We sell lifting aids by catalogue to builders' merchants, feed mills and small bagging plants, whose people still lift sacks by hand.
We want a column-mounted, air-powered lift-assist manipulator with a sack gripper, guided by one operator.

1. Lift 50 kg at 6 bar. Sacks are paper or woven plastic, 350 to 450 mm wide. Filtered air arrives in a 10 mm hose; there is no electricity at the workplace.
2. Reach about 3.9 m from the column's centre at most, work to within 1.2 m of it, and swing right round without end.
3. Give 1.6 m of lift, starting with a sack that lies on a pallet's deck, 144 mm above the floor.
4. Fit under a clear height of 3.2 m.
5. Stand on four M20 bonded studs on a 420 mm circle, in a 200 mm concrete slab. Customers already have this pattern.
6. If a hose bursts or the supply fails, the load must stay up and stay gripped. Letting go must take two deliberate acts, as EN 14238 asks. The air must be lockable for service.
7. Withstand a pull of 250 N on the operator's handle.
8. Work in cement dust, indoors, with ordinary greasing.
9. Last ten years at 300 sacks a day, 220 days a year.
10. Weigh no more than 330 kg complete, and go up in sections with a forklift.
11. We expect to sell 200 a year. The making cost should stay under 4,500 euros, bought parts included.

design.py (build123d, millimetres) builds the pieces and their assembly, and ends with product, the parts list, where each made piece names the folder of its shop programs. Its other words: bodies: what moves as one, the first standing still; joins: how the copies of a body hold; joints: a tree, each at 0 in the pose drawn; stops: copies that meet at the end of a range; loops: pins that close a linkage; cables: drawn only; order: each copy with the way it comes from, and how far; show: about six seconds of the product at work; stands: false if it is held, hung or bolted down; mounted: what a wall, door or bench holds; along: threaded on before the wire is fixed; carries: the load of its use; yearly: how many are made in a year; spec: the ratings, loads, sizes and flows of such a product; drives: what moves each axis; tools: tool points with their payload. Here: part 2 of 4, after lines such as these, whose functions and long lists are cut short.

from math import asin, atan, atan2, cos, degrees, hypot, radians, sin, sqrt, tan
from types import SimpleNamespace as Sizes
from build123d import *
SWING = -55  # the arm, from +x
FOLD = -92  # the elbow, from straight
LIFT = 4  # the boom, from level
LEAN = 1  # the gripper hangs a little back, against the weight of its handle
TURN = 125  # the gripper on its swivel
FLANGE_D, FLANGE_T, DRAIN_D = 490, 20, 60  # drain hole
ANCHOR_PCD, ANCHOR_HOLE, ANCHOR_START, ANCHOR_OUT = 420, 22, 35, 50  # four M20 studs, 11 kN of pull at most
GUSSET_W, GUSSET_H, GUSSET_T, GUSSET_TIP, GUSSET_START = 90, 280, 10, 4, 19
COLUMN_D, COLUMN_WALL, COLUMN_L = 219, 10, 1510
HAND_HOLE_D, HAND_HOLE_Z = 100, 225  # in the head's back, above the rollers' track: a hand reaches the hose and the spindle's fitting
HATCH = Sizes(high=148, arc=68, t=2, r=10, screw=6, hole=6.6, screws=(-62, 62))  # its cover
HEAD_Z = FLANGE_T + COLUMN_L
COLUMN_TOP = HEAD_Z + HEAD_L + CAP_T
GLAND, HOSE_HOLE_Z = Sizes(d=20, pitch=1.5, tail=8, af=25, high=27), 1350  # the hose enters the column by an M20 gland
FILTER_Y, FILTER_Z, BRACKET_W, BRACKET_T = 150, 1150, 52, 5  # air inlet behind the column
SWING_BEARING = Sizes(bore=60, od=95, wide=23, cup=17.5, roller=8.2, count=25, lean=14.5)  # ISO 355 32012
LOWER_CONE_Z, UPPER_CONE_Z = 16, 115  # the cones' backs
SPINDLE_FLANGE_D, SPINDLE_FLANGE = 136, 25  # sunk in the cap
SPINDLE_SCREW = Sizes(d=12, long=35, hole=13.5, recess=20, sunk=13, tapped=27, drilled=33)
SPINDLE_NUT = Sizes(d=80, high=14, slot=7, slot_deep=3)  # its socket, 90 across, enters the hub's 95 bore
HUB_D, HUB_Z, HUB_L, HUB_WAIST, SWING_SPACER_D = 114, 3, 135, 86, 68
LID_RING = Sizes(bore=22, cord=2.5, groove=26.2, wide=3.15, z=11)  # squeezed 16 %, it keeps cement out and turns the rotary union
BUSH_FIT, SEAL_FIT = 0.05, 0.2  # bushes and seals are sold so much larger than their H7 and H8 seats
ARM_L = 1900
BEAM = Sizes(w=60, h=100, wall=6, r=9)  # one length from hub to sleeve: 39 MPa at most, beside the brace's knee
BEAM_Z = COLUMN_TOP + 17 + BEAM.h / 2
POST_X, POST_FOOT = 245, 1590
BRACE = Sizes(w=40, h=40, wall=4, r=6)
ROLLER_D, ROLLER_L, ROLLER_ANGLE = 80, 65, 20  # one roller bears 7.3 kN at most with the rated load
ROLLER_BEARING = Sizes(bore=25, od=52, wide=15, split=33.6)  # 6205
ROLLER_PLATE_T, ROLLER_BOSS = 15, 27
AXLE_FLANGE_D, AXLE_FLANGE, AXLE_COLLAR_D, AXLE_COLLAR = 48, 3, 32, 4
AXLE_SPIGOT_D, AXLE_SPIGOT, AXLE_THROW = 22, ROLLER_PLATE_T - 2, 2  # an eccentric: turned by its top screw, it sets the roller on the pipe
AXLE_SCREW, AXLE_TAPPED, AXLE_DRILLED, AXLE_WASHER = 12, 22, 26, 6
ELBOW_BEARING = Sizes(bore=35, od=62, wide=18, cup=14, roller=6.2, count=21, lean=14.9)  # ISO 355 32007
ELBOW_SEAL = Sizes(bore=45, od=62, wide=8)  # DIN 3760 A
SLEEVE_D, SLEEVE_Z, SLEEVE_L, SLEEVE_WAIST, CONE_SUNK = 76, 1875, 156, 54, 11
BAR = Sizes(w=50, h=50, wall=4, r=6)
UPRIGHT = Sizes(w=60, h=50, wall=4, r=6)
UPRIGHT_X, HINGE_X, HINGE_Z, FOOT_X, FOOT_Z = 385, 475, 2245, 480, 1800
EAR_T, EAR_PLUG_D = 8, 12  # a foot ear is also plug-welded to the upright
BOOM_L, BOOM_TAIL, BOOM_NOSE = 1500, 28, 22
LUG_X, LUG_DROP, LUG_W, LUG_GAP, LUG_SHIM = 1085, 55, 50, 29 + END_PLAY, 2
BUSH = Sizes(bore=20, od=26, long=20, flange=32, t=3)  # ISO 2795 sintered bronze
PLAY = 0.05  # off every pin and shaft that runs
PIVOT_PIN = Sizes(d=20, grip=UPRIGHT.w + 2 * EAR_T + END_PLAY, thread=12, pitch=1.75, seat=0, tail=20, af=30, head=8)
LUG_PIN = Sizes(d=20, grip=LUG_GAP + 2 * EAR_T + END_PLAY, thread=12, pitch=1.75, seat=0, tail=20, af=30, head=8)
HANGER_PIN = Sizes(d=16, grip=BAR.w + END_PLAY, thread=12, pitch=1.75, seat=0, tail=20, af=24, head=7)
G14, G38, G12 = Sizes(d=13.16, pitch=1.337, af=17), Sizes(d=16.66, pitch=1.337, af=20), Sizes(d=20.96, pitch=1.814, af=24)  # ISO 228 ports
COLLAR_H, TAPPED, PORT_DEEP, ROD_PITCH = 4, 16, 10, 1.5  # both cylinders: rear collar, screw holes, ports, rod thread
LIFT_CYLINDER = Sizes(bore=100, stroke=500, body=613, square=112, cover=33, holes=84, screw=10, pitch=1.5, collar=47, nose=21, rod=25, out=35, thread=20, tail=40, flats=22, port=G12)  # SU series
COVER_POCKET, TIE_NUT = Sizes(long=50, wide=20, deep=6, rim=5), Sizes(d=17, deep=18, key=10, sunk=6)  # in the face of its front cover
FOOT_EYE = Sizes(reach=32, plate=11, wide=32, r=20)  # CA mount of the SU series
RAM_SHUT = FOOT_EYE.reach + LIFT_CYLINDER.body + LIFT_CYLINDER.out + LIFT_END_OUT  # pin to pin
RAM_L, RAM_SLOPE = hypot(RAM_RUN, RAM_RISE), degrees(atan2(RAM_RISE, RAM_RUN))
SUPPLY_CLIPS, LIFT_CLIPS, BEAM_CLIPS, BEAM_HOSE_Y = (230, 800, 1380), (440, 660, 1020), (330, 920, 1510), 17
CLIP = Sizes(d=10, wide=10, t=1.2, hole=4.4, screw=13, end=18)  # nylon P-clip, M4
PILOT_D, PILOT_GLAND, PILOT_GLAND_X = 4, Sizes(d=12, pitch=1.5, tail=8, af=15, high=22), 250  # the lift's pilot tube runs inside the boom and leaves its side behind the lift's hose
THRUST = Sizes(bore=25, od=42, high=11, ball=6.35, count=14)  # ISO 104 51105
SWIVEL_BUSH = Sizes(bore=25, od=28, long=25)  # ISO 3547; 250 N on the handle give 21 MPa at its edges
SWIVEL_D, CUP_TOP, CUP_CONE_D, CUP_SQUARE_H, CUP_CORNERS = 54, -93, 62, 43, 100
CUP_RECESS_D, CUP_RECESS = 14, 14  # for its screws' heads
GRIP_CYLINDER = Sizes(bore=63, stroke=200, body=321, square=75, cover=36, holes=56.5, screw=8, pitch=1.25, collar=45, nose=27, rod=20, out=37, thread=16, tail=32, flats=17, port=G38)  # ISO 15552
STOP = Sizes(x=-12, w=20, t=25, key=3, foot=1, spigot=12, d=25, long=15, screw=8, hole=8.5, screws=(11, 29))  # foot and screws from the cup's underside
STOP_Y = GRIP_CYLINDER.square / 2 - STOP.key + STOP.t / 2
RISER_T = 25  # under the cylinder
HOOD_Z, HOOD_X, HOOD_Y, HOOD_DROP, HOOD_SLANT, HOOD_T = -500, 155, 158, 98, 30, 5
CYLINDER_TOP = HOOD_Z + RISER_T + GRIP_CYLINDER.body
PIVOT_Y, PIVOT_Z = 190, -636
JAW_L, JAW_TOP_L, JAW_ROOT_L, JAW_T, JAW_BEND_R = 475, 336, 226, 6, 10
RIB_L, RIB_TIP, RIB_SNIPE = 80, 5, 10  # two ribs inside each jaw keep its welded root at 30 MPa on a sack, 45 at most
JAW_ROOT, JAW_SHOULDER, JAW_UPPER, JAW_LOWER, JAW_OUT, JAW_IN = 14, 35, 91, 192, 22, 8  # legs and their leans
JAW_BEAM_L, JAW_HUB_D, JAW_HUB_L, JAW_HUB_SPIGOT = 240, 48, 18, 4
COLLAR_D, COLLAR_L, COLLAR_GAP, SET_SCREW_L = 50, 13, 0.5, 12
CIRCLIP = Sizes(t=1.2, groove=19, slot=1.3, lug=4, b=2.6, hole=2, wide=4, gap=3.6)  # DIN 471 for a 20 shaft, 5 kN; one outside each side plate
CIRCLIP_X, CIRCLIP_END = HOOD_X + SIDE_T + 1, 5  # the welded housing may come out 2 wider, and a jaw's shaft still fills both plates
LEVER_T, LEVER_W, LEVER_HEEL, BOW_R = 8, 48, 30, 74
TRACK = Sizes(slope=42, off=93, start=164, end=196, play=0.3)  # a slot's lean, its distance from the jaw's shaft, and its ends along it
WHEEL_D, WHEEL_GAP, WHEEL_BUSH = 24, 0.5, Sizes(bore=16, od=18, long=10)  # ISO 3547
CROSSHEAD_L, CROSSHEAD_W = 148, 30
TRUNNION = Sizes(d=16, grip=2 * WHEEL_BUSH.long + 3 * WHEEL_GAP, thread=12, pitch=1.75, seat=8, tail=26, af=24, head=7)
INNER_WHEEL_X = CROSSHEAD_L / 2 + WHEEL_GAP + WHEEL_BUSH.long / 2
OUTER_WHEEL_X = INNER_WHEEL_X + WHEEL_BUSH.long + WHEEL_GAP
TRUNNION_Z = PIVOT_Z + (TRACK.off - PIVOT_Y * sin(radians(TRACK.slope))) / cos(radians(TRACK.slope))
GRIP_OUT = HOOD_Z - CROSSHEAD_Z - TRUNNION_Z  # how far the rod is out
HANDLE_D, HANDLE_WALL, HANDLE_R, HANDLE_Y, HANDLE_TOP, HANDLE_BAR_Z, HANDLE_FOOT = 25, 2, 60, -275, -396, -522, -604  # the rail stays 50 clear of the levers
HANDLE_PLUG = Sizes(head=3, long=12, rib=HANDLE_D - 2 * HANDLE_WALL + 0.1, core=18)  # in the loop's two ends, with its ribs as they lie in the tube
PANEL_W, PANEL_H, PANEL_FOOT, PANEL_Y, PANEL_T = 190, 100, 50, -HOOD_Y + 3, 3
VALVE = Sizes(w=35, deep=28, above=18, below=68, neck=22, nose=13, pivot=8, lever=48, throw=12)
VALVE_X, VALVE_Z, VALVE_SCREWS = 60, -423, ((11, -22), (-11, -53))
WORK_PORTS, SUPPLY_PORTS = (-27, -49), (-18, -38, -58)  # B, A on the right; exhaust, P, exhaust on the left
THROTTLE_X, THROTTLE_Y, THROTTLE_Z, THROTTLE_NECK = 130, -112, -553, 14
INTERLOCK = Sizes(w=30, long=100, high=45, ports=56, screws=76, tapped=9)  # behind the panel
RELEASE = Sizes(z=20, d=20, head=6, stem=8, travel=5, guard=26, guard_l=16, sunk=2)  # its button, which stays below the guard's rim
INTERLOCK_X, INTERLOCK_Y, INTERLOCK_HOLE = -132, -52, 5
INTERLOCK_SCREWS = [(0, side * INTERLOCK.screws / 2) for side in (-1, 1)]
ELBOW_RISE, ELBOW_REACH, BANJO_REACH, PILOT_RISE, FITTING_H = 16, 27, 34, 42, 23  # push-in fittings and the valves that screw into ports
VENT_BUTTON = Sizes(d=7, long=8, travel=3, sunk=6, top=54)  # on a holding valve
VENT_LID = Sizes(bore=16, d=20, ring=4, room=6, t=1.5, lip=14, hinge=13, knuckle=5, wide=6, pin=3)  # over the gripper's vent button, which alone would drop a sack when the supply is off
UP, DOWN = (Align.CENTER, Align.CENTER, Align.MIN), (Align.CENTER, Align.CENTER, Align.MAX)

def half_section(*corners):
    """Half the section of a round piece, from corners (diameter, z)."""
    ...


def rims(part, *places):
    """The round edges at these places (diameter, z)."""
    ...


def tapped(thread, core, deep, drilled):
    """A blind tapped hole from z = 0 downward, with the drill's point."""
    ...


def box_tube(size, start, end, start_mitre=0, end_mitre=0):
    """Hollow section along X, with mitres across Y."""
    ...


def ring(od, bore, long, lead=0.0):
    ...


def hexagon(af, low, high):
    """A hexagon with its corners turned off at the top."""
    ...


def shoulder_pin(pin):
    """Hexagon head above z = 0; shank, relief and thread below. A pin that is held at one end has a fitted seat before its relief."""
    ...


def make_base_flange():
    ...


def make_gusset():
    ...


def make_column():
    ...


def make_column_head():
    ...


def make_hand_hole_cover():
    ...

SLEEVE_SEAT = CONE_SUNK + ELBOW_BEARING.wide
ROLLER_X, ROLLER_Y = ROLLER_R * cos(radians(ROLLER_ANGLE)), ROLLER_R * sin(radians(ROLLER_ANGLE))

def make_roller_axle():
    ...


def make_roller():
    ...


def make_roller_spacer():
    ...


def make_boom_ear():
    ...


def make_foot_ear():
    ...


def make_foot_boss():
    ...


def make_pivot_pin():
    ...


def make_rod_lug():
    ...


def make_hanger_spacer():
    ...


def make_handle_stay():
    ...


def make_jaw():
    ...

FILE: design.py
def make_jaw_rib():
    down, inward = Vector(0, -1).rotate(Axis.Z, -JAW_OUT), Vector(1, 0).rotate(Axis.Z, -JAW_OUT)
    corner = Vector(JAW_T * tan(radians(45 - JAW_OUT / 2)) - JAW_SHOULDER, -BRACE.h / 2 - JAW_T)
    toe = corner + down * RIB_L
    with BuildPart() as part:
        with BuildSketch():
            Polygon((JAW_ROOT, corner.Y), corner + (RIB_SNIPE, 0), corner + down * RIB_SNIPE, toe, toe + inward * RIB_TIP, (JAW_ROOT, corner.Y - RIB_TIP), align=None)
        extrude(amount=LEVER_T)
    return part.part


def make_jaw_beam():
    return box_tube(BRACE, -JAW_BEAM_L / 2, JAW_BEAM_L / 2)


def make_jaw_hub():
    spigot = BRACE.w - 2 * BRACE.wall - 0.4
    with BuildPart() as part:
        revolve(half_section((BUSH.od, -JAW_HUB_SPIGOT), (spigot, -JAW_HUB_SPIGOT), (spigot, 0), (JAW_HUB_D, 0), (JAW_HUB_D, JAW_HUB_L), (BUSH.od, JAW_HUB_L)), Axis.Z)
        chamfer(rims(part, (spigot, -JAW_HUB_SPIGOT), (JAW_HUB_D, JAW_HUB_L), (BUSH.od, JAW_HUB_L)), 0.6)
    return part.part


def track(along, across=0.0):
    """A point (y, z) of a lever, measured along and across its slot's line."""
    return Vector(along, TRACK.off + across).rotate(Axis.Z, -TRACK.slope)


def lever(bow):
    """A plate that straddles the jaw's beam and reaches to the crosshead: in a bow that rises from the beam, or straight."""
    half, foot, slope = LEVER_W / 2, -BRACE.h / 2, radians(TRACK.slope)
    if bow:
        under, over = ([(y, (TRACK.off + across - y * sin(slope)) / cos(slope))] for y, across in ((LEVER_HEEL, -half), (-LEVER_HEEL, half)))
    else:
        under, over = [track(TRACK.start, -half)], [track(TRACK.start - half, half), (foot, LEVER_HEEL), (-LEVER_HEEL, -foot)]
    with BuildPart() as part:
        with BuildSketch() as outline:
            with BuildLine():
                Polyline(track(TRACK.end, half), *over, (-LEVER_HEEL, foot), (LEVER_HEEL, foot), *under, track(TRACK.end, -half))
                ThreePointArc(track(TRACK.end, -half), track(TRACK.end + half), track(TRACK.end, half))
            make_face()
            if bow:
                inner, outer = outline.vertices().sort_by(Axis.Y)[-2:]
                fillet(outer, BOW_R)
                fillet(outline.vertices().sort_by_distance(inner.center())[0], BOW_R - 2 * LEVER_HEEL)
            with Locations(track((TRACK.start + TRACK.end) / 2)):
                SlotCenterToCenter(TRACK.end - TRACK.start, WHEEL_D + TRACK.play, rotation=-TRACK.slope, mode=Mode.SUBTRACT)
            Rectangle(BRACE.w + 0.4, BRACE.h, mode=Mode.SUBTRACT)
        extrude(amount=LEVER_T)
    return part.part


def make_jaw_arm():
    return lever(bow=True)


def make_jaw_crank():
    return lever(bow=False)


JAW_SHAFT_L = 2 * (CIRCLIP_X + CIRCLIP_END)


def make_jaw_shaft():
    with BuildPart() as part:
        Cylinder((BUSH.bore - PLAY) / 2, JAW_SHAFT_L, align=UP)
        chamfer(part.edges().filter_by(GeomType.CIRCLE), 0.7)
        with Locations((0, 0, CIRCLIP_END - CIRCLIP.slot), (0, 0, JAW_SHAFT_L - CIRCLIP_END)):
            add(ring(BUSH.bore, CIRCLIP.groove, CIRCLIP.slot), mode=Mode.SUBTRACT)
    return part.part


def make_collar():
    with BuildPart() as part:
        add(ring(COLLAR_D, BUSH.bore, COLLAR_L, 0.5))
        with Locations(Location((0, 0, COLLAR_L / 2), (0, 90, 0))):
            Cylinder(3, COLLAR_D, align=UP, mode=Mode.SUBTRACT)  # M6
    return part.part


def make_wheel():
    return ring(WHEEL_D, WHEEL_BUSH.od, WHEEL_BUSH.long, 0.5)


TRUNNION_TAPPED, TRUNNION_DRILLED = TRUNNION.tail + 4, TRUNNION.tail + 9


def make_crosshead():
    with BuildPart() as part:
        Box(CROSSHEAD_L, CROSSHEAD_W, CROSSHEAD_W)
        Hole(GRIP_CYLINDER.thread / 2)  # M16 x 1.5
        with Locations(Location((CROSSHEAD_L / 2, 0, 0), (0, 90, 0)), Location((-CROSSHEAD_L / 2, 0, 0), (0, -90, 0))):
            add(tapped(TRUNNION.thread, 10.2, TRUNNION_TAPPED, TRUNNION_DRILLED), mode=Mode.SUBTRACT)
    return part.part


def make_trunnion():
    return shoulder_pin(TRUNNION)


# ================================================================ bought: fasteners
def nut(d, af, high, collar=0.0):
    with BuildPart() as part:
        add(hexagon(af, 0, high))
        if collar:
            with Locations((0, 0, high)):
                Cone(0.47 * af, 0.4 * af, collar, align=UP)  # holds the nylon ring
        Hole(d / 2)
    return part.part


def screw(d, long, head, high, key, dome=False):
    """A socket screw, its head above z = 0."""
    with BuildPart() as part:
        Cylinder(head / 2, high, align=UP)
        fillet(rims(part, (head, high)), 0.8 * high if dome else 0.1 * d)
        Cylinder(d / 2, long, align=DOWN)
        chamfer(rims(part, (d, -long)), 0.12 * d)
        with BuildSketch(Plane.XY.offset(high)):
            RegularPolygon(key / 2, 6, major_radius=False)
        extrude(amount=-0.55 * high, mode=Mode.SUBTRACT)
    return part.part


def bolt(d, long, af, high):
    with BuildPart() as part:
        add(hexagon(af, 0, high))
        Cylinder(d / 2, long, align=DOWN)
        chamfer(rims(part, (d, -long)), 0.6)
    return part.part


def make_circlip():
    """As it sits in its groove; the gap is at -y."""
    inner, across = CIRCLIP.groove / 2, (CIRCLIP.gap + CIRCLIP.wide) / 2
    down = sqrt((inner + CIRCLIP.lug - CIRCLIP.hole) ** 2 - across**2)
    with BuildPart() as part:
        with BuildSketch() as outline:
            with Locations((0, 0.2 * CIRCLIP.b)):
                Circle(inner + 0.8 * CIRCLIP.b)
            with Locations((-across, -0.6 * inner), (across, -0.6 * inner)):
                Rectangle(CIRCLIP.wide, inner + CIRCLIP.lug, align=(Align.CENTER, Align.MAX))
            Circle(inner + CIRCLIP.lug, mode=Mode.INTERSECT)
            Circle(inner, mode=Mode.SUBTRACT)
            Rectangle(CIRCLIP.gap, inner + 2 * CIRCLIP.lug, align=(Align.CENTER, Align.MAX), mode=Mode.SUBTRACT)
            fillet(outline.vertices(), 0.15 * CIRCLIP.b)
            with Locations((-across, -down), (across, -down)):
                Circle(CIRCLIP.hole / 2, mode=Mode.SUBTRACT)  # for the pliers
        extrude(amount=CIRCLIP.t)
    return part.part


def make_handle_plug():
    """Its head lies below z = 0."""
    with BuildPart() as part:
        Cylinder(HANDLE_D / 2, HANDLE_PLUG.head, align=DOWN)
        fillet(rims(part, (HANDLE_D, -HANDLE_PLUG.head)), 2)
        Cylinder(HANDLE_PLUG.core / 2, HANDLE_PLUG.long, align=UP)
        with Locations(*[(0, 0, HANDLE_PLUG.long * k / 4) for k in (1, 2, 3)]):
            Cylinder(HANDLE_PLUG.rib / 2, 1, align=UP)
        Cylinder(HANDLE_PLUG.core / 2 - 2, HANDLE_PLUG.long, align=UP, mode=Mode.SUBTRACT)
    return part.part


def make_set_screw():
    with BuildPart() as part:
        Cylinder(3, SET_SCREW_L, align=DOWN)
        chamfer(rims(part, (6, -SET_SCREW_L)), 1)
        with BuildSketch():
            RegularPolygon(1.5, 6, major_radius=False)
        extrude(amount=-3.5, mode=Mode.SUBTRACT)
    return part.part


def make_anchor_stud():
    with BuildPart() as part:
        Cylinder(10, ANCHOR_OUT, align=UP)
        chamfer(rims(part, (20, ANCHOR_OUT)), 1.5)
    return part.part


def make_spindle_nut():
    bore, d, high = SWING_BEARING.bore, SPINDLE_NUT.d, SPINDLE_NUT.high
    with BuildPart() as part:
        revolve(half_section((bore, 0), (d - 7, 0), (d, 3), (d, high - 4), (d - 7, high - 4), (d - 9, high), (bore, high)), Axis.Z)
        with PolarLocations(d / 2, 6):
            Box(2 * SPINDLE_NUT.slot_deep, SPINDLE_NUT.slot, 2 * high, mode=Mode.SUBTRACT)
    return part.part


NIPPLE = Sizes(d=6, deep=5.5, af=7, body=3, head=6.5)  # DIN 71412 A


def make_grease_nipple():
    with BuildPart() as part:
        Cylinder(NIPPLE.d / 2, NIPPLE.deep, align=DOWN)
        chamfer(rims(part, (NIPPLE.d, -NIPPLE.deep)), 0.6)
        with BuildSketch():
            RegularPolygon(NIPPLE.af / 2, 6, major_radius=False, rotation=30)
        extrude(amount=NIPPLE.body)
        revolve(half_section((0, 3), (6, 3), (4.9, 4.4), (4.9, 5.8), (NIPPLE.head, 6.8), (NIPPLE.head, 7.9), (3.2, 10.5), (0, 10.5)), Axis.Z)
        with Locations((0, 0, 10.5)):
            Cylinder(1, 1, mode=Mode.SUBTRACT)
            with Locations((0, 0, -0.9)):
                Sphere(0.9)  # the ball that closes it
        with Locations((0, 0, -NIPPLE.deep)):
            Cylinder(1.25, NIPPLE.deep + NIPPLE.body, align=UP, mode=Mode.SUBTRACT)
    return part.part


# ================================================================ bought: bearings, bushes and seals
def taper(size):
    """The distance from the cones' apex to a roller's middle, the apex's height, and the roller's half angle."""
    far = (size.bore + size.od) / 4 / sin(radians(size.lean))
    return far, 0.47 * size.wide - far * cos(radians(size.lean)), atan(size.roller / 2 / far)


def taper_cup(size):
    _, apex, half = taper(size)
    slope = tan(radians(size.lean) + half)
    with BuildPart() as part:
        Cylinder(size.od / 2, size.cup, align=UP)
        fillet(rims(part, (size.od, 0)), 1)
        Cone(0.04 - apex * slope, 0.04 + (size.cup - apex) * slope, size.cup, align=UP, mode=Mode.SUBTRACT)
    return part.part


def taper_cone(size):
    far, apex, half = taper(size)
    slope, long, low, high = tan(radians(size.lean) - half), 0.68 * size.wide, 0.13 * size.wide, 0.81 * size.wide
    small, large = 2 * (low - apex) * slope + 0.1, 2 * (high - apex) * slope + 0.1
    cage, flare = (size.bore + size.od) / 4 + 0.2 * size.roller, 0.41 * size.wide * tan(radians(size.lean))
    with BuildPart() as part:
        with Locations((0, 0, (low + high) / 2)):
            Cone(cage - flare, cage + flare, 0.82 * size.wide)
            Cone(cage - flare - 0.12 * size.roller, cage + flare - 0.12 * size.roller, 0.82 * size.wide, mode=Mode.SUBTRACT)
        with Locations(*[Rot(0, 0, 360 * k / size.count) * Pos(0, 0, apex) * Rot(0, size.lean, 0) * Pos(0, 0, far) for k in range(size.count)]):
            Cone((far - long / 2) * tan(half), (far + long / 2) * tan(half), long)
        revolve(half_section((size.bore, 0), (small + 0.24 * size.roller, 0), (small + 0.24 * size.roller, low), (small, low), (large, high),
                             (large + 0.7 * size.roller, high), (large + 0.7 * size.roller, size.wide), (size.bore, size.wide)), Axis.Z)
        fillet(rims(part, (size.bore, size.wide)), 1)
    return part.part


def shaft_seal(size):
    """The air side lies on z = 0."""
    d, room, w = size.bore, size.od + SEAL_FIT - size.bore, size.wide
    case = [(0.93, 0), (1, 0.1), (1, 0.9), (0.93, 1), (0.76, 1), (0.72, 0.95), (0.72, 0.28)]
    lip = [(0.3, 0.28), (0.25, 0.42), (0.3, 0.56), (0.3, 0.76), (0.36, 0.8), (0.36, 0.88), (0.3, 0.95), (0.23, 0.95), (0, 0.72), (0.205, 0.28), (0.22, 0)]
    with BuildPart() as part:
        revolve(half_section(*[(d + a * room, b * w) for a, b in case], *[(d + 2 * a * w, b * w) for a, b in lip]), Axis.Z)
    return part.part


def make_flanged_bush():
    od = BUSH.od + BUSH_FIT
    with BuildPart() as part:
        revolve(half_section((BUSH.bore, BUSH.t - BUSH.long), (od, BUSH.t - BUSH.long), (od, 0), (BUSH.flange, 0), (BUSH.flange, BUSH.t), (BUSH.bore, BUSH.t)), Axis.Z)
        chamfer(rims(part, (BUSH.bore, BUSH.t - BUSH.long), (od, BUSH.t - BUSH.long), (BUSH.flange, BUSH.t), (BUSH.bore, BUSH.t)), 0.6)
    return part.part


def make_lid_ring():
    with BuildPart() as part:
        Torus((LID_RING.bore + LID_RING.cord) / 2, LID_RING.cord / 2)
    return part.part


THRUST_PITCH, THRUST_WASHER = (THRUST.bore + THRUST.od) / 4, 3.7


def make_thrust_washer():
    with BuildPart() as part:
        add(ring(THRUST.od, THRUST.bore + 1, THRUST_WASHER, 0.4))
        with Locations((0, 0, THRUST.high / 2 + 0.1)):
            Torus(THRUST_PITCH, THRUST.ball / 2 + 0.12, mode=Mode.SUBTRACT)
    return part.part


def make_thrust_race():
    """The shaft washer with the balls and their cage on it."""
    with BuildPart() as part:
        add(ring(THRUST.od - 0.2, THRUST.bore, THRUST_WASHER, 0.4))
        with Locations((0, 0, THRUST.high / 2)):
            add(ring(2 * THRUST_PITCH + THRUST.ball + 1, 2 * THRUST_PITCH - THRUST.ball - 1, 1))
            with PolarLocations(THRUST_PITCH, THRUST.count):
                Sphere(THRUST.ball / 2)
    return part.part


def rod_end(size):
    """The ball's bore runs along y, the tapped shank points down."""
    with BuildPart() as part:
        Cylinder(size.head / 2, size.eye, rotation=(90, 0, 0))
        fillet(part.edges().filter_by(GeomType.CIRCLE), 0.15 * size.eye)
        with Locations((0, 0, -size.reach)):
            Cylinder(size.neck / 2, size.reach - (size.ball + size.head) / 4, align=UP)
        with BuildSketch(Plane.XY.offset(-size.reach)):
            RegularPolygon(size.af / 2, 6, major_radius=False)
        extrude(amount=size.hex)
        with Locations((0, 0, -size.reach)):
            Cylinder(size.bore / 2, size.deep, align=UP, mode=Mode.SUBTRACT)
        with Locations(Location((0, size.eye / 2, 0), (90, 0, 0)), Location((0, -size.eye / 2, 0), (90, 0, 0))):
            Cylinder(0.35 * size.ball + 0.15 * size.head, 0.1 * size.eye, mode=Mode.SUBTRACT)
        Sphere(size.ball / 2 + 0.03, mode=Mode.SUBTRACT)
    return part.part


def rod_end_ball(size):
    with BuildPart() as part:
        Sphere(size.ball / 2)
        Box(size.ball, size.wide, size.ball, mode=Mode.INTERSECT)
        Cylinder(size.bore / 2, size.wide, rotation=(90, 0, 0), mode=Mode.SUBTRACT)
    return part.part


# ================================================================ bought: cylinders; the front face lies on z = 0, the rod points up, the ports face +y
def lobe(size):
    return size.screw / 2 + 3


def barrel(size):
    with BuildPart() as part:
        with BuildSketch(Plane.XY.offset(-size.cover)):
            Circle(size.bore / 2 + 4)
            for way in (45, -45):
                SlotCenterToCenter(size.holes * sqrt(2), 2 * lobe(size), rotation=way)
            Rectangle(size.holes + 4, size.holes + 4)
            Circle(size.bore / 2, mode=Mode.SUBTRACT)
            with GridLocations(size.holes, size.holes, 2, 2):
                Circle(size.screw / 2, mode=Mode.SUBTRACT)
        extrude(amount=2 * size.cover - size.body)
    return part.part


def cover(size, front):
    """An end cover with its port and cushion screw, its outer face on z = 0."""
    middle = -size.cover / 2
    with BuildPart() as part:
        with BuildSketch():
            RectangleRounded(size.square, size.square, 0.1 * size.square)
        extrude(amount=-size.cover)
        with GridLocations(size.holes, size.holes, 2, 2):
            Hole(size.screw / 2)
        Cylinder(size.collar / 2, size.nose if front else COLLAR_H, align=UP)
        with Locations((0, 0, -size.cover)):
            Cylinder(size.rod / 2 + 4, size.cover - 6, align=UP, mode=Mode.SUBTRACT)  # cushion chamber
        with Locations(Location((0, size.square / 2, middle), (90, 0, 0))):
            Cylinder(size.port.d / 2, PORT_DEEP, align=UP, mode=Mode.SUBTRACT)
            Cylinder(0.3 * size.port.d, size.square / 2, align=UP, mode=Mode.SUBTRACT)
        with Locations(Location((0.24 * size.square, size.square / 2, middle), (90, 0, 0))):
            Cylinder(3, 3, mode=Mode.SUBTRACT)
            Cylinder(2.2, 1.5, align=UP)
        if front:
            Hole(size.rod / 2 + 2)  # for the guide bush
            with Locations((0, 0, size.nose)):
                Cylinder(size.rod / 2 + 5, 8, align=DOWN, mode=Mode.SUBTRACT)  # for the rod seal
    return part.part


def make_lift_front_cover():
    """Die-cast, with a pocket along each edge of its face and a sunk nut at each corner."""
    size = LIFT_CYLINDER
    with BuildPart() as part:
        add(cover(size, True))
        with BuildSketch():
            with PolarLocations(size.square / 2 - COVER_POCKET.rim - COVER_POCKET.wide / 2, 4):
                RectangleRounded(COVER_POCKET.wide, COVER_POCKET.long, 4)
        extrude(amount=-COVER_POCKET.deep, mode=Mode.SUBTRACT)
        with GridLocations(size.holes, size.holes, 2, 2):
            Cylinder(TIE_NUT.d / 2, TIE_NUT.deep, align=DOWN, mode=Mode.SUBTRACT)
    return part.part


def make_tie_nut():
    with BuildPart() as part:
        Cylinder(TIE_NUT.d / 2, TIE_NUT.deep, align=DOWN)
        chamfer(rims(part, (TIE_NUT.d, 0)), 0.8)
        Hole(LIFT_CYLINDER.screw / 2)
        with BuildSketch():
            RegularPolygon(TIE_NUT.key / 2 + 0.1, 6, major_radius=False)
        extrude(amount=-4, mode=Mode.SUBTRACT)
    return part.part


def piston_l(size):
    return size.body - 2 * size.cover - size.stroke


def piston_z(size):
    """The piston's back, drawn in."""
    return size.cover - size.body


def piston_rod(size):
    back, front = piston_z(size), -size.cover - size.stroke
    middle, d = (back + front) / 2, size.bore - 0.2
    with BuildPart() as part:
        revolve(half_section((0, back), (d, back), (d, middle - 5), (d - 12, middle - 5), (d - 12, middle + 5), (d, middle + 5), (d, front), (0, front)), Axis.Z)
        with Locations((0, 0, back)):
            Cylinder(size.rod / 2, size.out - back, align=UP)
        with Locations((size.flats, 0, size.out), (-size.flats, 0, size.out)):
            Box(size.flats, size.rod, 7, align=DOWN, mode=Mode.SUBTRACT)
        with Locations((0, 0, size.out)):
            Cylinder(size.thread / 2, size.tail, align=UP)
        chamfer(rims(part, (size.thread, size.out + size.tail)), 1)
    return part.part


def cylinder_parts(size):
    return Sizes(barrel=barrel(size), rear=cover(size, False), rod=piston_rod(size), piston_seal=ring(size.bore, size.bore - 12.2, 10, 1.5),
                 rod_seal=ring(size.rod + 10, size.rod, 8, 1), guide=ring(size.rod + 4, size.rod + 0.1, size.nose - 2))


TIE_ROD_BACK = TAPPED + 2  # from a face that takes screws


def tie_rod(size, front):
    """It starts so far behind the front face."""
    with BuildPart() as part:
        with Locations((0, 0, -front)):
            Cylinder(size.screw / 2, size.body - front - TIE_ROD_BACK, align=DOWN)
    return part.part


def make_foot_eye():
    """The pin's bore runs along y, the flange lies above it."""
    size, face = LIFT_CYLINDER, FOOT_EYE.reach - FOOT_EYE.plate
    with BuildPart() as part:
        with BuildSketch(Plane.XY.offset(face)):
            RectangleRounded(size.square - 2, size.square - 2, 10)
        extrude(amount=FOOT_EYE.plate)
        with BuildSketch(Plane.XZ):
            Rectangle(2 * FOOT_EYE.r, face, align=(Align.CENTER, Align.MIN))
            Circle(FOOT_EYE.r)
            Circle(PIVOT_PIN.d / 2, mode=Mode.SUBTRACT)
        extrude(amount=FOOT_EYE.wide / 2, both=True)
        with Locations((0, 0, FOOT_EYE.reach)):
            Cylinder(size.collar / 2 + 0.1, COLLAR_H + 1, align=DOWN, mode=Mode.SUBTRACT)
        with GridLocations(size.holes, size.holes, 2, 2):
            Hole((size.screw + 1) / 2)
    return part.part


# ================================================================ bought: valves and fittings; threads point to -z
THREAD_L, SEATED = 8, 18  # a tube goes so deep into its socket


def stud(port, high=6):
    with BuildPart() as part:
        add(hexagon(port.af, 0, high))
        Cylinder(port.d / 2, THREAD_L, align=DOWN)
    return part.part


def push_in_elbow(port, tube):
    """The tube goes in from +x."""
    r = tube / 2 + 3.5
    with BuildPart() as part:
        add(stud(port))
        Cylinder(r - 1, ELBOW_RISE, align=UP)
        with Locations(Location((0, 0, ELBOW_RISE), (0, 90, 0))):
            Sphere(r - 0.5)
            Cylinder(r, ELBOW_REACH - 3, align=UP)
            Cylinder(r - 1.5, ELBOW_REACH, align=UP)
            Cylinder(min(3, tube / 2 - 0.5), ELBOW_REACH, align=UP, mode=Mode.SUBTRACT)
            with Locations((0, 0, 9)):
                Cylinder(tube / 2, ELBOW_REACH, align=UP, mode=Mode.SUBTRACT)
        with Locations((0, 0, -THREAD_L)):
            Cylinder(2.9, THREAD_L + ELBOW_RISE + 2, align=UP, mode=Mode.SUBTRACT)
    return part.part


def push_in_tee(port, tube):
    """An elbow with a second socket on top."""
    r, top = tube / 2 + 3.5, ELBOW_RISE + ELBOW_REACH
    with BuildPart() as part:
        add(push_in_elbow(port, tube))
        with Locations((0, 0, ELBOW_RISE + 5)):
            Cylinder(r - 0.2, ELBOW_REACH - 8, align=UP)
            Cylinder(r - 1.5, ELBOW_REACH - 5, align=UP)
        with Locations((0, 0, top)):
            CounterBoreHole(2.8, tube / 2, SEATED, ELBOW_REACH)
    return part.part


def push_in_fitting(port):
    """Straight, for 10 mm tube."""
    with BuildPart() as part:
        add(stud(port, 12))
        Cylinder(8, FITTING_H - 3, align=UP)
        Cylinder(7, FITTING_H, align=UP)
        with Locations((0, 0, FITTING_H)):
            CounterBoreHole(3.5, 5, SEATED)
    return part.part


def banjo(port, tube):
    """A valve in a hollow bolt, 32 high. The tube goes in from +x."""
    with BuildPart() as part:
        add(stud(port))
        with Locations((0, 0, 6)):
            Cylinder(port.af / 2 + 2, 20, align=UP)
        add(hexagon(port.af, 26, 32))
        with Locations(Location((0, 0, ELBOW_RISE), (0, 90, 0))):
            Cylinder(tube / 2 + 3.5, BANJO_REACH - 3, align=UP)
            Cylinder(tube / 2 + 2, BANJO_REACH, align=UP)
            with Locations((0, 0, BANJO_REACH)):
                CounterBoreHole(3, tube / 2, SEATED, BANJO_REACH)
        with Locations((0, 0, -THREAD_L)):
            Cylinder(3.5, THREAD_L + ELBOW_RISE + 4, align=UP, mode=Mode.SUBTRACT)
    return part.part


def needle(long):
    """A throttle's slotted screw."""
    with BuildPart() as part:
        Cylinder(4.5, long, align=UP)
        with Locations((0, 0, long)):
            Box(10, 1.2, 4, mode=Mode.SUBTRACT)
    return part.part


def one_way_throttle(tube):
    """Air leaves the port no faster than the needle is set, and comes back freely."""
    with BuildPart() as part:
        add(banjo(G14, tube))
        with Locations((0, 0, 32)):
            add(needle(3))
    return part.part


def holding_valve(port, tube, pilot, aim):
    """Air goes into the port freely, and out only while the pilot has pressure or the button on top is held. The pilot's socket swivels: it aims so far from +x."""
    with BuildPart() as part:
        add(banjo(port, tube))
        with Locations((0, 0, 32)):
            Cylinder(8, VENT_BUTTON.top - 32, align=UP)
        with Locations(Rot(0, 0, aim) * Location((0, 0, PILOT_RISE), (0, 90, 0))):
            Cylinder(pilot / 2 + 3.5, ELBOW_REACH - 3, align=UP)
            Cylinder(pilot / 2 + 2, ELBOW_REACH, align=UP)
            with Locations((0, 0, ELBOW_REACH)):
                CounterBoreHole(pilot / 4, pilot / 2, SEATED, ELBOW_REACH)
        with Locations((0, 0, VENT_BUTTON.top)):
            Cylinder((VENT_BUTTON.d + PLAY) / 2, VENT_BUTTON.sunk, align=DOWN, mode=Mode.SUBTRACT)
    return part.part


def make_lift_holding_valve():
    """A needle at its back limits the flow out of the port."""
    with BuildPart() as part:
        add(holding_valve(G12, 10, PILOT_D, 0))
        with Locations(Location((-G12.af / 2, 0, ELBOW_RISE), (0, -90, 0))):
            add(needle(6))
    return part.part


def make_vent_button():
    """In its valve's coordinates, not pressed."""
    with BuildPart() as part:
        with Locations((0, 0, VENT_BUTTON.top - VENT_BUTTON.sunk + VENT_BUTTON.travel)):
            Cylinder(VENT_BUTTON.d / 2, VENT_BUTTON.long, align=UP)
        fillet(part.edges().sort_by(Axis.Z)[-1], 1)
    return part.part


VENT_LID_HINGE = Location((VENT_LID.hinge, 0, 0), (90, 0, 0))


def make_vent_guard():
    """A collar round a holding valve's head, whose top is z = 0; its pin bears the lid."""
    size, knuckles = VENT_LID, 2.4 * VENT_LID.wide
    with BuildPart() as part:
        Cylinder(size.d / 2, size.ring, align=DOWN)
        Box(size.hinge, knuckles, size.ring, align=(Align.MIN, Align.CENTER, Align.MAX))
        with Locations(VENT_LID_HINGE):
            Cylinder(size.knuckle / 2, knuckles)
        with Locations((size.hinge, 0)):
            Box(size.knuckle + 0.6, size.wide + 0.4, 3 * size.ring, mode=Mode.SUBTRACT)
        with Locations(VENT_LID_HINGE):
            Cylinder(size.pin / 2, size.wide + 4)
        Hole(size.bore / 2)
    return part.part


def make_vent_lid():
    """Shut: its rim lands on the collar, clear of the button. A finger lifts it by the lip."""
    size = VENT_LID
    with BuildPart() as part:
        Cylinder(size.d / 2, size.room + size.t, align=UP)
        Box(size.hinge, size.wide, size.knuckle / 2, align=(Align.MIN, Align.CENTER, Align.MIN))
        with Locations((0, 0, size.room)):
            Box(size.wide, size.lip, size.t, align=(Align.CENTER, Align.MIN, Align.MIN))
        with Locations(VENT_LID_HINGE):
            Cylinder(size.knuckle / 2, size.wide)
            Cylinder(size.pin / 2 + 0.1, size.d, mode=Mode.SUBTRACT)
        Cylinder(size.bore / 2, size.room, align=UP, mode=Mode.SUBTRACT)
    return part.part


INTERLOCK_PORTS = [Location((0, side * INTERLOCK.ports / 2, INTERLOCK.high)) for side in (-1, 1)] + [Location((-INTERLOCK.w / 2, 0, 15), (0, -90, 0))]  # inlet, outlet, exhaust
RELEASE_SEAT = Location((0, -INTERLOCK.long / 2, RELEASE.z), (90, 0, 0))


def make_interlock_valve():
    """It stands on z = 0; the guard round its button points to -y."""
    with BuildPart() as part:
        Box(INTERLOCK.w, INTERLOCK.long, INTERLOCK.high, align=UP)
        with Locations(RELEASE_SEAT):
            add(ring(RELEASE.guard, RELEASE.d + 1, RELEASE.guard_l))
            Cylinder((RELEASE.stem + PLAY) / 2, INTERLOCK.long / 2, align=DOWN, mode=Mode.SUBTRACT)
        with Locations(Location((0, 0, RELEASE.z), (90, 0, 0))):
            Cylinder(6, INTERLOCK.long - 16, mode=Mode.SUBTRACT)  # the spool's bore
        with Locations(*INTERLOCK_PORTS):
            CounterBoreHole(3, G14.d / 2, PORT_DEEP, 22)
        with Locations(*INTERLOCK_SCREWS):
            Cylinder(2, INTERLOCK.tapped, align=UP, mode=Mode.SUBTRACT)  # M4
    return part.part


def make_interlock_button():
    """From the valve's face, not pressed."""
    with BuildPart() as part:
        with Locations((0, 0, RELEASE.guard_l - RELEASE.sunk)):
            Cylinder(RELEASE.d / 2, RELEASE.head, align=DOWN)
            fillet(part.edges().sort_by(Axis.Z)[-1], 1)
            Cylinder(RELEASE.stem / 2, 4 * RELEASE.head, align=DOWN)
    return part.part


def silencer(port):
    with BuildPart() as part:
        add(stud(port, 4))
        with Locations((0, 0, 4)):
            Cone(0.45 * port.af, 0.36 * port.af, 5, align=UP)
        with Locations((0, 0, -THREAD_L)):
            Cylinder(0.3 * port.d, THREAD_L + 6, align=UP, mode=Mode.SUBTRACT)
    return part.part


def exhaust_throttle(port):
    """A silencer with a needle: the air that it lets out sets how fast a piston moves."""
    with BuildPart() as part:
        add(silencer(port))
        with Locations((0, 0, 9)):
            add(hexagon(10, 0, 3))
            Cylinder(3, 7, align=UP)
    return part.part


def inline(long, d):
    """A fitting along z with a socket for 10 mm tube at each end."""
    with BuildPart() as part:
        Cylinder(d / 2, long - 6)
        fillet(part.edges().filter_by(GeomType.CIRCLE), 1.5)
        Cylinder(6.5, long)
        Hole(5)
    return part.part


UNION_L, TEE_L = 42, 48


def make_tee():
    with BuildPart() as part:
        add(inline(TEE_L, 17), rotation=(0, 90, 0))
        Cylinder(8, TEE_L / 2 - 3, align=UP)
        Cylinder(6.5, TEE_L / 2, align=UP)
        Cylinder(4.99, TEE_L / 2, align=UP, mode=Mode.SUBTRACT)
        Cylinder(5, TEE_L, rotation=(0, 90, 0), mode=Mode.SUBTRACT)
    return part.part


SWIVEL_HEAD_Z, SWIVEL_HEAD_L = 8.5, 38


def make_union_stem():
    with BuildPart() as part:
        add(stud(G38, 8))
        add(hexagon(24, 0, 8))  # a deep socket passes over the head
        Cylinder(6, 24, align=UP)
        with Locations((0, 0, 18)):
            Cylinder(8, 6, align=UP)  # its ball race
        Hole(3.5)
    return part.part


def make_union_head():
    top = SWIVEL_HEAD_Z + SWIVEL_HEAD_L
    with BuildPart() as part:
        revolve(half_section((12.1, SWIVEL_HEAD_Z), (22, SWIVEL_HEAD_Z), (22, 30), (17, 33), (17, top - 3), (13, top - 3), (13, top), (10, top), (10, 29), (7, 29), (7, 24.05), (16.1, 24.05), (16.1, 17.95), (12.1, 17.95)), Axis.Z)
    return part.part


FILTER_W, FILTER_NECK = 40, 20


def make_filter_regulator():
    """The ports lie along x, the gauge faces +y."""
    with BuildPart() as part:
        Box(FILTER_W, FILTER_W, FILTER_W)
        fillet(part.edges().filter_by(Axis.Z), 4)
        revolve(half_section((0, -95), (8, -95), (8, -84), (26, -82), (34, -72), (34, 0), (33, 0), (33, 36), (27, 38), (27, 44), (30, 44), (29, 68), (0, 68)), Axis.Z)
        with Locations(Location((0, FILTER_W / 2, 0), (-90, 0, 0))):
            Cylinder(6, 8, align=UP)
            with Locations((0, 0, 8)):
                Cylinder(20, 20, align=UP)
            with Locations((0, 0, 28)):
                Cylinder(18, 2, align=DOWN, mode=Mode.SUBTRACT)
        Cylinder(4, FILTER_W, rotation=(0, 90, 0), mode=Mode.SUBTRACT)
        with Locations(Location((FILTER_W / 2, 0, 0), (0, -90, 0)), Location((-FILTER_W / 2, 0, 0), (0, 90, 0))):
            Cylinder(G14.d / 2, PORT_DEEP, align=UP, mode=Mode.SUBTRACT)
    return part.part


COCK_L, COCK_MALE, COCK_AF, COCK_BALL, COCK_VENT = 56, 9, 22, 15, 22
COCK_LEVER = Sizes(z=20, t=3, w=16, long=70, eye=32, eye_d=7)  # shut, its eye lies over the one in the fixed plate, for a padlock


def make_shut_off_valve():
    """The pipe's axis is x, with the outlet's male thread toward -x; the vent faces -y."""
    lever = COCK_LEVER
    with BuildPart() as part:
        with BuildSketch(Plane.YZ.offset(COCK_MALE - COCK_L / 2)):
            Circle(COCK_AF / 2 - 0.5)
        extrude(amount=COCK_L - COCK_MALE - 1)
        for x, long in ((COCK_L / 2, -COCK_MALE - 2), (COCK_MALE - COCK_L / 2, 5)):
            with BuildSketch(Plane.YZ.offset(x)):
                RegularPolygon(COCK_AF / 2, 6, major_radius=False)
            extrude(amount=long)
        with BuildSketch(Plane.YZ.offset(-COCK_L / 2)):
            Circle(G14.d / 2)
        extrude(amount=COCK_MALE + 1)
        chamfer(part.edges().group_by(Axis.X)[0], 0.8)
        Cylinder(6, lever.z - 0.25, align=UP)
        with BuildSketch(Plane.XY.offset(lever.z - lever.t)):
            with Locations((0, lever.eye / 2)):
                SlotCenterToCenter(lever.eye, lever.w, rotation=90)
            with Locations((0, lever.eye)):
                Circle(lever.eye_d / 2, mode=Mode.SUBTRACT)
        extrude(amount=2)
        with Locations(Location((0, -COCK_VENT, 0), (90, 0, 0))):
            Cylinder(9, COCK_VENT, align=DOWN)
            CounterBoreHole(3, G14.d / 2, PORT_DEEP, COCK_VENT)
        Cylinder(4, COCK_L, rotation=(0, 90, 0), mode=Mode.SUBTRACT)
        with Locations(Location((COCK_L / 2, 0, 0), (0, -90, 0))):
            Cylinder(G14.d / 2, COCK_MALE, align=UP, mode=Mode.SUBTRACT)
        Sphere(COCK_BALL / 2 + 0.15, mode=Mode.SUBTRACT)
        Cylinder(3.1, lever.z, align=UP, mode=Mode.SUBTRACT)
    return part.part

def make_shut_off_handle():
    """Open. A quarter turn closes the inlet, and the ball's branch joins the outlet to the vent."""
    lever = COCK_LEVER
    with BuildPart() as part:
        Sphere(COCK_BALL / 2)
        Cylinder(3, lever.z, align=UP)
        Cylinder(4, COCK_L, rotation=(0, 90, 0), mode=Mode.SUBTRACT)
        with Locations(Rot(-90, 0, 0)):
            Cylinder(3, COCK_BALL, align=UP, mode=Mode.SUBTRACT)
        with BuildSketch(Plane.XY.offset(lever.z)):
            with Locations((lever.long / 2, 0)):
                SlotCenterToCenter(lever.long, lever.w)
            with Locations((lever.eye, 0)):
                Circle(lever.eye_d / 2, mode=Mode.SUBTRACT)
        extrude(amount=lever.t)
    return part.part


def valve_port(side, z):
    """A port's seat on the left (-1) or right (1) of a lever valve."""
    return Location((side * VALVE.w / 2, VALVE.deep / 2, z), (0, side * 90, 0))


def make_lever_valve():
    """The face that lies on the panel is y = 0, the lever's neck points to -y."""
    with BuildPart() as part:
        with Locations((0, 0, VALVE.above)):
            Box(VALVE.w, VALVE.deep, VALVE.above + VALVE.below, align=(Align.CENTER, Align.MIN, Align.MAX))
        with Locations(Rot(90, 0, 0)):
            Cylinder(VALVE.neck / 2, VALVE.nose, align=UP)
            with Locations((0, 0, VALVE.pivot)):
                Sphere(6.05, mode=Mode.SUBTRACT)
                Cylinder(4.6, VALVE.nose, align=UP, mode=Mode.SUBTRACT)
        with BuildSketch(Plane.XZ):
            with Locations(*VALVE_SCREWS):
                Circle(2)
        extrude(amount=-7, mode=Mode.SUBTRACT)
        with Locations((0, VALVE.deep / 2, -10)):
            Cylinder(5, VALVE.below - 14, align=DOWN, mode=Mode.SUBTRACT)  # the spool's bore
        with Locations(*[valve_port(1, z) for z in WORK_PORTS], *[valve_port(-1, z) for z in SUPPLY_PORTS]):
            Cylinder(G14.d / 2, PORT_DEEP, align=DOWN, mode=Mode.SUBTRACT)
            Cylinder(3, VALVE.w / 2, align=DOWN, mode=Mode.SUBTRACT)
    return part.part


def make_valve_lever():
    with BuildPart() as part:
        revolve(half_section((0, 0), (6, 0), (6, 14), (10, 14), (15, VALVE.lever), (0, VALVE.lever)), Axis.Z)
        fillet(rims(part, (15, VALVE.lever)), 5)
        Sphere(6)
    return part.part


THROTTLE_DEEP = HOOD_X - THROTTLE_X


def make_throttle():
    """The face that lies on the plate is z = 0; the tube goes in from +y, the silenced outlet faces -y."""
    with BuildPart() as part:
        Box(22, 26, THROTTLE_DEEP + 11, align=DOWN)
        revolve(half_section((0, 0), (THROTTLE_NECK, 0), (THROTTLE_NECK, 13), (5, 13), (5, 16), (11, 16), (11, 22), (0, 22)), Axis.Z)
        with Locations(Location((0, 0, -THROTTLE_DEEP), (-90, 0, 0))):
            Cylinder(8.5, 52)
            with Locations((0, 0, 26)):
                CounterBoreHole(2.5, 5, 18, 50)
    return part.part


def hose_gland(size, tube):
    dome = size.af - 2
    with BuildPart() as part:
        add(hexagon(size.af, 0, 6.5))
        add(hexagon(size.af, 7.5, 17))
        revolve(half_section((0, -size.tail), (size.d, -size.tail), (size.d, 8), (dome, 8), (dome, size.high), (0, size.high)), Axis.Z)
        fillet(rims(part, (dome, size.high)), size.af / 5)
        Hole(tube / 2)
    return part.part


def make_hose_clip():
    """The hose runs along y above x = 0, the screw is at +x."""
    r = CLIP.d / 2 + CLIP.t
    with BuildPart() as part:
        with BuildSketch(Plane.XZ):
            Rectangle(CLIP.end, 2 * CLIP.t, align=(Align.MIN, Align.MIN))
            with Locations((0, r)):
                Circle(r)
                Circle(CLIP.d / 2, mode=Mode.SUBTRACT)
        extrude(amount=CLIP.wide / 2, both=True)
        with Locations((CLIP.screw, 0)):
            Hole(CLIP.hole / 2)
    return part.part


BARREL_R = GRIP_CYLINDER.bore / 2 + 4


def make_hose_tie():
    """Drawn tight round the gripper's barrel and the hose on its +x side."""
    a, r = GRIP_CYLINDER.holes / 2, lobe(GRIP_CYLINDER)
    with BuildSketch() as inside:
        Polygon((a, -a), (BARREL_R + CLIP.d - r + 0.3, 0), (a, a), (-a, a), (-a, -a), align=None)
        offset(amount=r)
    with BuildPart() as part:
        with BuildSketch():
            offset(inside.sketch, amount=1.2)
            with Locations((-a - r - 3, 0)):
                Rectangle(5, 7)  # the ratchet head
            add(inside.sketch, mode=Mode.SUBTRACT)
        extrude(amount=2.4, both=True)
    return part.part


# ================================================================ where the links stand
COLUMN = Location()
TOP = Pos(0, 0, COLUMN_TOP)
FILTER = Pos(0, FILTER_Y, FILTER_Z)
HAND_HOLE = Pos(0, 0, HEAD_Z + HAND_HOLE_Z)
ARM = Rot(0, 0, SWING)
HUB = ARM * TOP * Pos(0, 0, HUB_Z)
SLEEVE = ARM * Pos(ARM_L, 0, SLEEVE_Z)
ROLLERS = [ARM * Pos(ROLLER_X, y, POST_FOOT) * Rot(0, 0, turn) for y, turn in ((-ROLLER_Y, 180 - ROLLER_ANGLE), (ROLLER_Y, ROLLER_ANGLE))]
FRAME = ARM * Pos(ARM_L, 0, 0) * Rot(0, 0, FOLD)
BOOM = FRAME * Pos(HINGE_X, 0, HINGE_Z) * Rot(0, -LIFT, 0)
FOOT = FRAME * Pos(FOOT_X, 0, FOOT_Z)
RAM = FOOT * Rot(0, 90 - RAM_SLOPE, 0)
LIFT_FACE = RAM * Pos(0, 0, FOOT_EYE.reach + LIFT_CYLINDER.body)
LIFT_REAR = RAM * Pos(0, 0, FOOT_EYE.reach) * Rot(0, 180, 0)
LIFT_ROD = LIFT_FACE * Pos(0, 0, RAM_L - RAM_SHUT)
LUG = BOOM * Pos(LUG_X, 0, -LUG_DROP)
TIP = BOOM * Pos(BOOM_L, 0, 0)
HANGER = TIP * Rot(0, LIFT + LEAN, 0)
GRIPPER = HANGER * Rot(0, 0, TURN)
HOOD = GRIPPER * Pos(0, 0, HOOD_Z)
GRIP_FACE = HOOD * Pos(0, 0, RISER_T) * Rot(0, 0, -90) * Rot(180, 0, 0)
GRIP_REAR = GRIP_FACE * Pos(0, 0, -GRIP_CYLINDER.body) * Rot(0, 180, 0)
GRIP_ROD = GRIP_FACE * Pos(0, 0, GRIP_OUT)
SIDES = [GRIPPER, GRIPPER * Rot(0, 0, 180)]  # the two jaws are alike, half a turn apart
JAWS = [side * Pos(0, -PIVOT_Y, PIVOT_Z) for side in SIDES]
VALVES = [GRIPPER * Pos(x, PANEL_Y + PANEL_T, VALVE_Z) for x in (VALVE_X, -VALVE_X)]  # lift, jaws

FLIP, ON_EDGE, ACROSS = Rot(180, 0, 0), Location(Plane.XZ), Location(Plane.YZ)  # z turned to -z, -y and +x
TO_Y, TO_X, TO_LEFT = Rot(-90, 0, 0), Rot(0, 90, 0), Rot(0, -90, 0)
WHEEL_XS = (-OUTER_WHEEL_X, INNER_WHEEL_X)  # of a jaw's arm and its crank
WHEELS = [side * Pos(x, 0, TRUNNION_Z) * TO_X for side in SIDES for x in WHEEL_XS]
ARM_X, CRANK_X = (x - LEVER_T / 2 for x in WHEEL_XS)
JAW_ENDS = [jaw * turn for jaw in JAWS for turn in (TO_X, TO_LEFT)]
COLLARS = [jaw * Pos(x, 0, 0) * TO_X for jaw in JAWS for x in (HOOD_X - COLLAR_L - COLLAR_GAP, COLLAR_GAP - HOOD_X)]
PIVOTS = [place * TO_Y * Pos(0, 0, UPRIGHT.w / 2 + EAR_T) for place in (FRAME * Pos(HINGE_X, 0, HINGE_Z), FOOT)]
LUG_PIN_AT, HANGER_PIN_AT = LUG * TO_Y * Pos(0, 0, LUG_GAP / 2 + EAR_T), TIP * TO_Y * Pos(0, 0, BAR.w / 2)
BEAM_TOP = BEAM_Z + BEAM.h / 2
STOP_AT, PILOT_GLAND_AT = GRIPPER * Pos(STOP.x, STOP_Y, CYLINDER_TOP), BOOM * Pos(PILOT_GLAND_X, BAR.w / 2, 0) * TO_Y
CLIPS = ([ARM * Pos(x, BEAM_HOSE_Y, BEAM_TOP) * Rot(0, 0, -90) for x in BEAM_CLIPS]
         + [BOOM * Pos(x, -CLIP.screw, BAR.h / 2) * Rot(0, 0, 90) for x in SUPPLY_CLIPS]
         + [BOOM * Pos(x, CLIP.screw, BAR.h / 2) * Rot(0, 0, -90) for x in LIFT_CLIPS])
TIES = [GRIPPER * Pos(0, 0, -210) * Rot(0, 0, 90), GRIPPER * Pos(0, 0, -399)]


def port(face, size, aim=0):
    """The seat of a cover's port, turned so that an elbow aims where it should."""
    return face * Pos(0, size.square / 2, -size.cover / 2) * TO_Y * Rot(0, 0, aim)


def toward(place, point, heading):
    return place * Location(Plane(point, z_dir=heading))


THROTTLE = GRIPPER * Pos(HOOD_X, THROTTLE_Y, THROTTLE_Z) * ACROSS
INTERLOCK_AT = HOOD * Pos(INTERLOCK_X, INTERLOCK_Y, 0)
LIFT_PORT = port(LIFT_REAR, LIFT_CYLINDER, 10)
ELBOWS_10 = [FILTER * Pos(FILTER_W / 2, 0, 0) * TO_X * Rot(0, 0, 180),  # regulator's outlet
             VALVES[0] * valve_port(-1, SUPPLY_PORTS[1]) * Rot(0, 0, 90),  # lift valve: P, exhaust
             VALVES[0] * valve_port(-1, SUPPLY_PORTS[2]) * Rot(0, 0, 90),
             VALVES[1] * valve_port(-1, SUPPLY_PORTS[1]) * Rot(0, 0, 90)]  # jaw valve: P
PILOT_ELBOW, RISING = (VALVES[0] * valve_port(1, z) * Rot(0, 0, aim) for z, aim in zip(WORK_PORTS, (140, 130)))
OPENING, SHUTTING = (VALVES[1] * valve_port(1, z) * Rot(0, 0, aim) for z, aim in zip(WORK_PORTS, (135, 82)))
SMALL_ELBOW, OUTLET_TEE = (INTERLOCK_AT * place * Rot(0, 0, aim) for place, aim in zip(INTERLOCK_PORTS, (0, 90)))
HOLDING_AIM, HOLDING_PILOT_AIM = 70, 80
GRIP_ELBOW, HOLDING = port(GRIP_REAR, GRIP_CYLINDER, 90), port(GRIP_FACE, GRIP_CYLINDER, HOLDING_AIM)
VENT_LID_AT = port(GRIP_FACE, GRIP_CYLINDER, 90) * Pos(0, 0, VENT_BUTTON.top)  # its hinge is uppermost
SPINDLE_FOOT = TOP * Pos(0, 0, -SPINDLE_FLANGE) * FLIP
COCK = FILTER * Pos(COCK_MALE - (FILTER_W + COCK_L) / 2, 0, 0) * Rot(0, 0, 180) * Rot(90, 0, 0)
COCK_SILENCER = COCK * Pos(0, -COCK_VENT, 0) * ON_EDGE
# the unions and the tee are borne by their hoses; each is listed with the nearest link
UNIONS = [toward(ARM, (1880, 40, 2160), (0.5, 0.8, 0.35)), toward(BOOM, (45, -CLIP.screw, 50), (1, 0, -0.22)), toward(GRIPPER, (-30, -70, -158), (0.55, 0, 0.83)),
          toward(GRIPPER, (14, -108, -355), (-1, 0.2, 0.35))]
TEE = GRIPPER * Pos(-33.5, -74, -461)

if __name__ == "__main__":
    lift, grip = cylinder_parts(LIFT_CYLINDER), cylinder_parts(GRIP_CYLINDER)
    gusset, axle, roller, boom_ear, foot_ear, rod_lug = make_gusset(), make_roller_axle(), make_roller(), make_boom_ear(), make_foot_ear(), make_rod_lug()
    pivot_pin, hanger_spacer, stay, bush, clip = make_pivot_pin(), make_hanger_spacer(), make_handle_stay(), make_flanged_bush(), make_hose_clip()
    jaw, jaw_beam, jaw_hub, jaw_arm, jaw_crank, jaw_shaft = make_jaw(), make_jaw_beam(), make_jaw_hub(), make_jaw_arm(), make_jaw_crank(), make_jaw_shaft()
    collar, jaw_rib, wheel, trunnion, set_screw, foot_boss = make_collar(), make_jaw_rib(), make_wheel(), make_trunnion(), make_set_screw(), make_foot_boss()
    tie_nut, lift_tie, grip_tie = make_tie_nut(), tie_rod(LIFT_CYLINDER, TIE_NUT.sunk), tie_rod(GRIP_CYLINDER, TIE_ROD_BACK)
    swing_cup, swing_cone, elbow_cup, elbow_cone, elbow_seal = taper_cup(SWING_BEARING), taper_cone(SWING_BEARING), taper_cup(ELBOW_BEARING), taper_cone(ELBOW_BEARING), shaft_seal(ELBOW_SEAL)
    outer_ring, inner_ring = ring(ROLLER_BEARING.od, ROLLER_BEARING.split + 0.1, ROLLER_BEARING.wide, 0.6), ring(ROLLER_BEARING.split, ROLLER_BEARING.bore, ROLLER_BEARING.wide, 0.6)
    shim, roller_spacer, handle_plug, spring_washer_8, spring_washer_10 = ring(28, LUG_PIN.d, LUG_SHIM), make_roller_spacer(), make_handle_plug(), ring(12.7, 8.1, 2), ring(16, 10.2, 2.5)
    stud_20, washer_20, nut_20 = make_anchor_stud(), ring(37, 21, 3), nut(20, 30, 18)
    washer_12, nut_12, spindle_screw = ring(24, 13, 2.5), nut(12, 18, 10.8, 3.6), screw(SPINDLE_SCREW.d, SPINDLE_SCREW.long, 18, 12, 10)
    screw_10, screw_8, screw_5, screw_4, long_screw_4 = screw(10, 25, 16, 10, 8), screw(8, 45, 13, 8, 6), screw(5, 10, 8.5, 5, 4), *[screw(4, long, 7.6, 2.2, 2.5, dome=True) for long in (8, 12)]
    roller_screw, roller_washer, nipple, wheel_bush = bolt(AXLE_SCREW, 25, 18, 7.5), ring(30, 13, AXLE_WASHER), make_grease_nipple(), ring(WHEEL_BUSH.od + BUSH_FIT, WHEEL_BUSH.bore, WHEEL_BUSH.long, 0.3)
    valve, valve_lever, valve_nut, union, gland = make_lever_valve(), make_valve_lever(), nut(VALVE.neck, 27, 5), inline(UNION_L, 17), hose_gland(GLAND, 10)
    elbow_10, jaw_throttle, inlet_throttle, small_silencer = push_in_elbow(G14, 10), exhaust_throttle(G14), one_way_throttle(8), silencer(G14)
    cover_screw, stop_screw, circlip, vent_button, hose_tie = screw(HATCH.screw, 12, 10.5, 3.3, 4, dome=True), screw(STOP.screw, 35, 13, 8, 6), make_circlip(), make_vent_button(), make_hose_tie()

    anchors = [Rot(0, 0, ANCHOR_START) * place for place in PolarLocations(ANCHOR_PCD / 2, 4)]
    swing_seats = [TOP * Pos(0, 0, LOWER_CONE_Z + SWING_BEARING.wide) * FLIP, TOP * Pos(0, 0, UPPER_CONE_Z - SWING_BEARING.wide)]
    elbow_seats = [SLEEVE * Pos(0, 0, SLEEVE_SEAT) * FLIP, SLEEVE * Pos(0, 0, SLEEVE_L - SLEEVE_SEAT)]
    roller_seats = [place * Pos(0, 0, AXLE_COLLAR + z) for place in ROLLERS for z in (0, ROLLER_L - ROLLER_BEARING.wide)]
    axle_ends = [place * Pos(0, 0, AXLE_COLLAR + ROLLER_L) for place in ROLLERS] + [place * Pos(0, AXLE_THROW, -ROLLER_PLATE_T) * FLIP for place in ROLLERS]
    pin_ends = [place * Pos(0, 0, -pin.grip) * FLIP for place, pin in ((PIVOTS[0], PIVOT_PIN), (PIVOTS[1], PIVOT_PIN), (LUG_PIN_AT, LUG_PIN), (HANGER_PIN_AT, HANGER_PIN))]
    lift_corners, grip_corners = (list(GridLocations(size.holes, size.holes, 2, 2)) for size in (LIFT_CYLINDER, GRIP_CYLINDER))
    eye_seats = [LIFT_REAR * place * Pos(0, 0, FOOT_EYE.plate) for place in lift_corners]
    swivel_seats, hood_seats = ([face * place * Pos(0, 0, t) for place in grip_corners] for face, t in ((GRIP_REAR, CUP_SQUARE_H - CUP_RECESS), (GRIP_FACE, RISER_T + HOOD_T)))
    thrust_top = CUP_TOP - SWIVEL_BUSH.long

    assembly = Compound(children=[
        Rot(0, 0, ANCHOR_START) * make_base_flange(),  # Base flange-1
        Pos(0, 0, FLANGE_T) * make_column(),  # Column-1
        *[Rot(0, 0, GUSSET_START + 90 * k) * Pos(COLUMN_D / 2, GUSSET_T / 2, FLANGE_T) * ON_EDGE * gusset for k in range(4)],  # Gusset
        Pos(0, 0, HEAD_Z) * make_column_head(),  # Column head-1
        HAND_HOLE * make_hand_hole_cover(),  # Hand hole cover-1
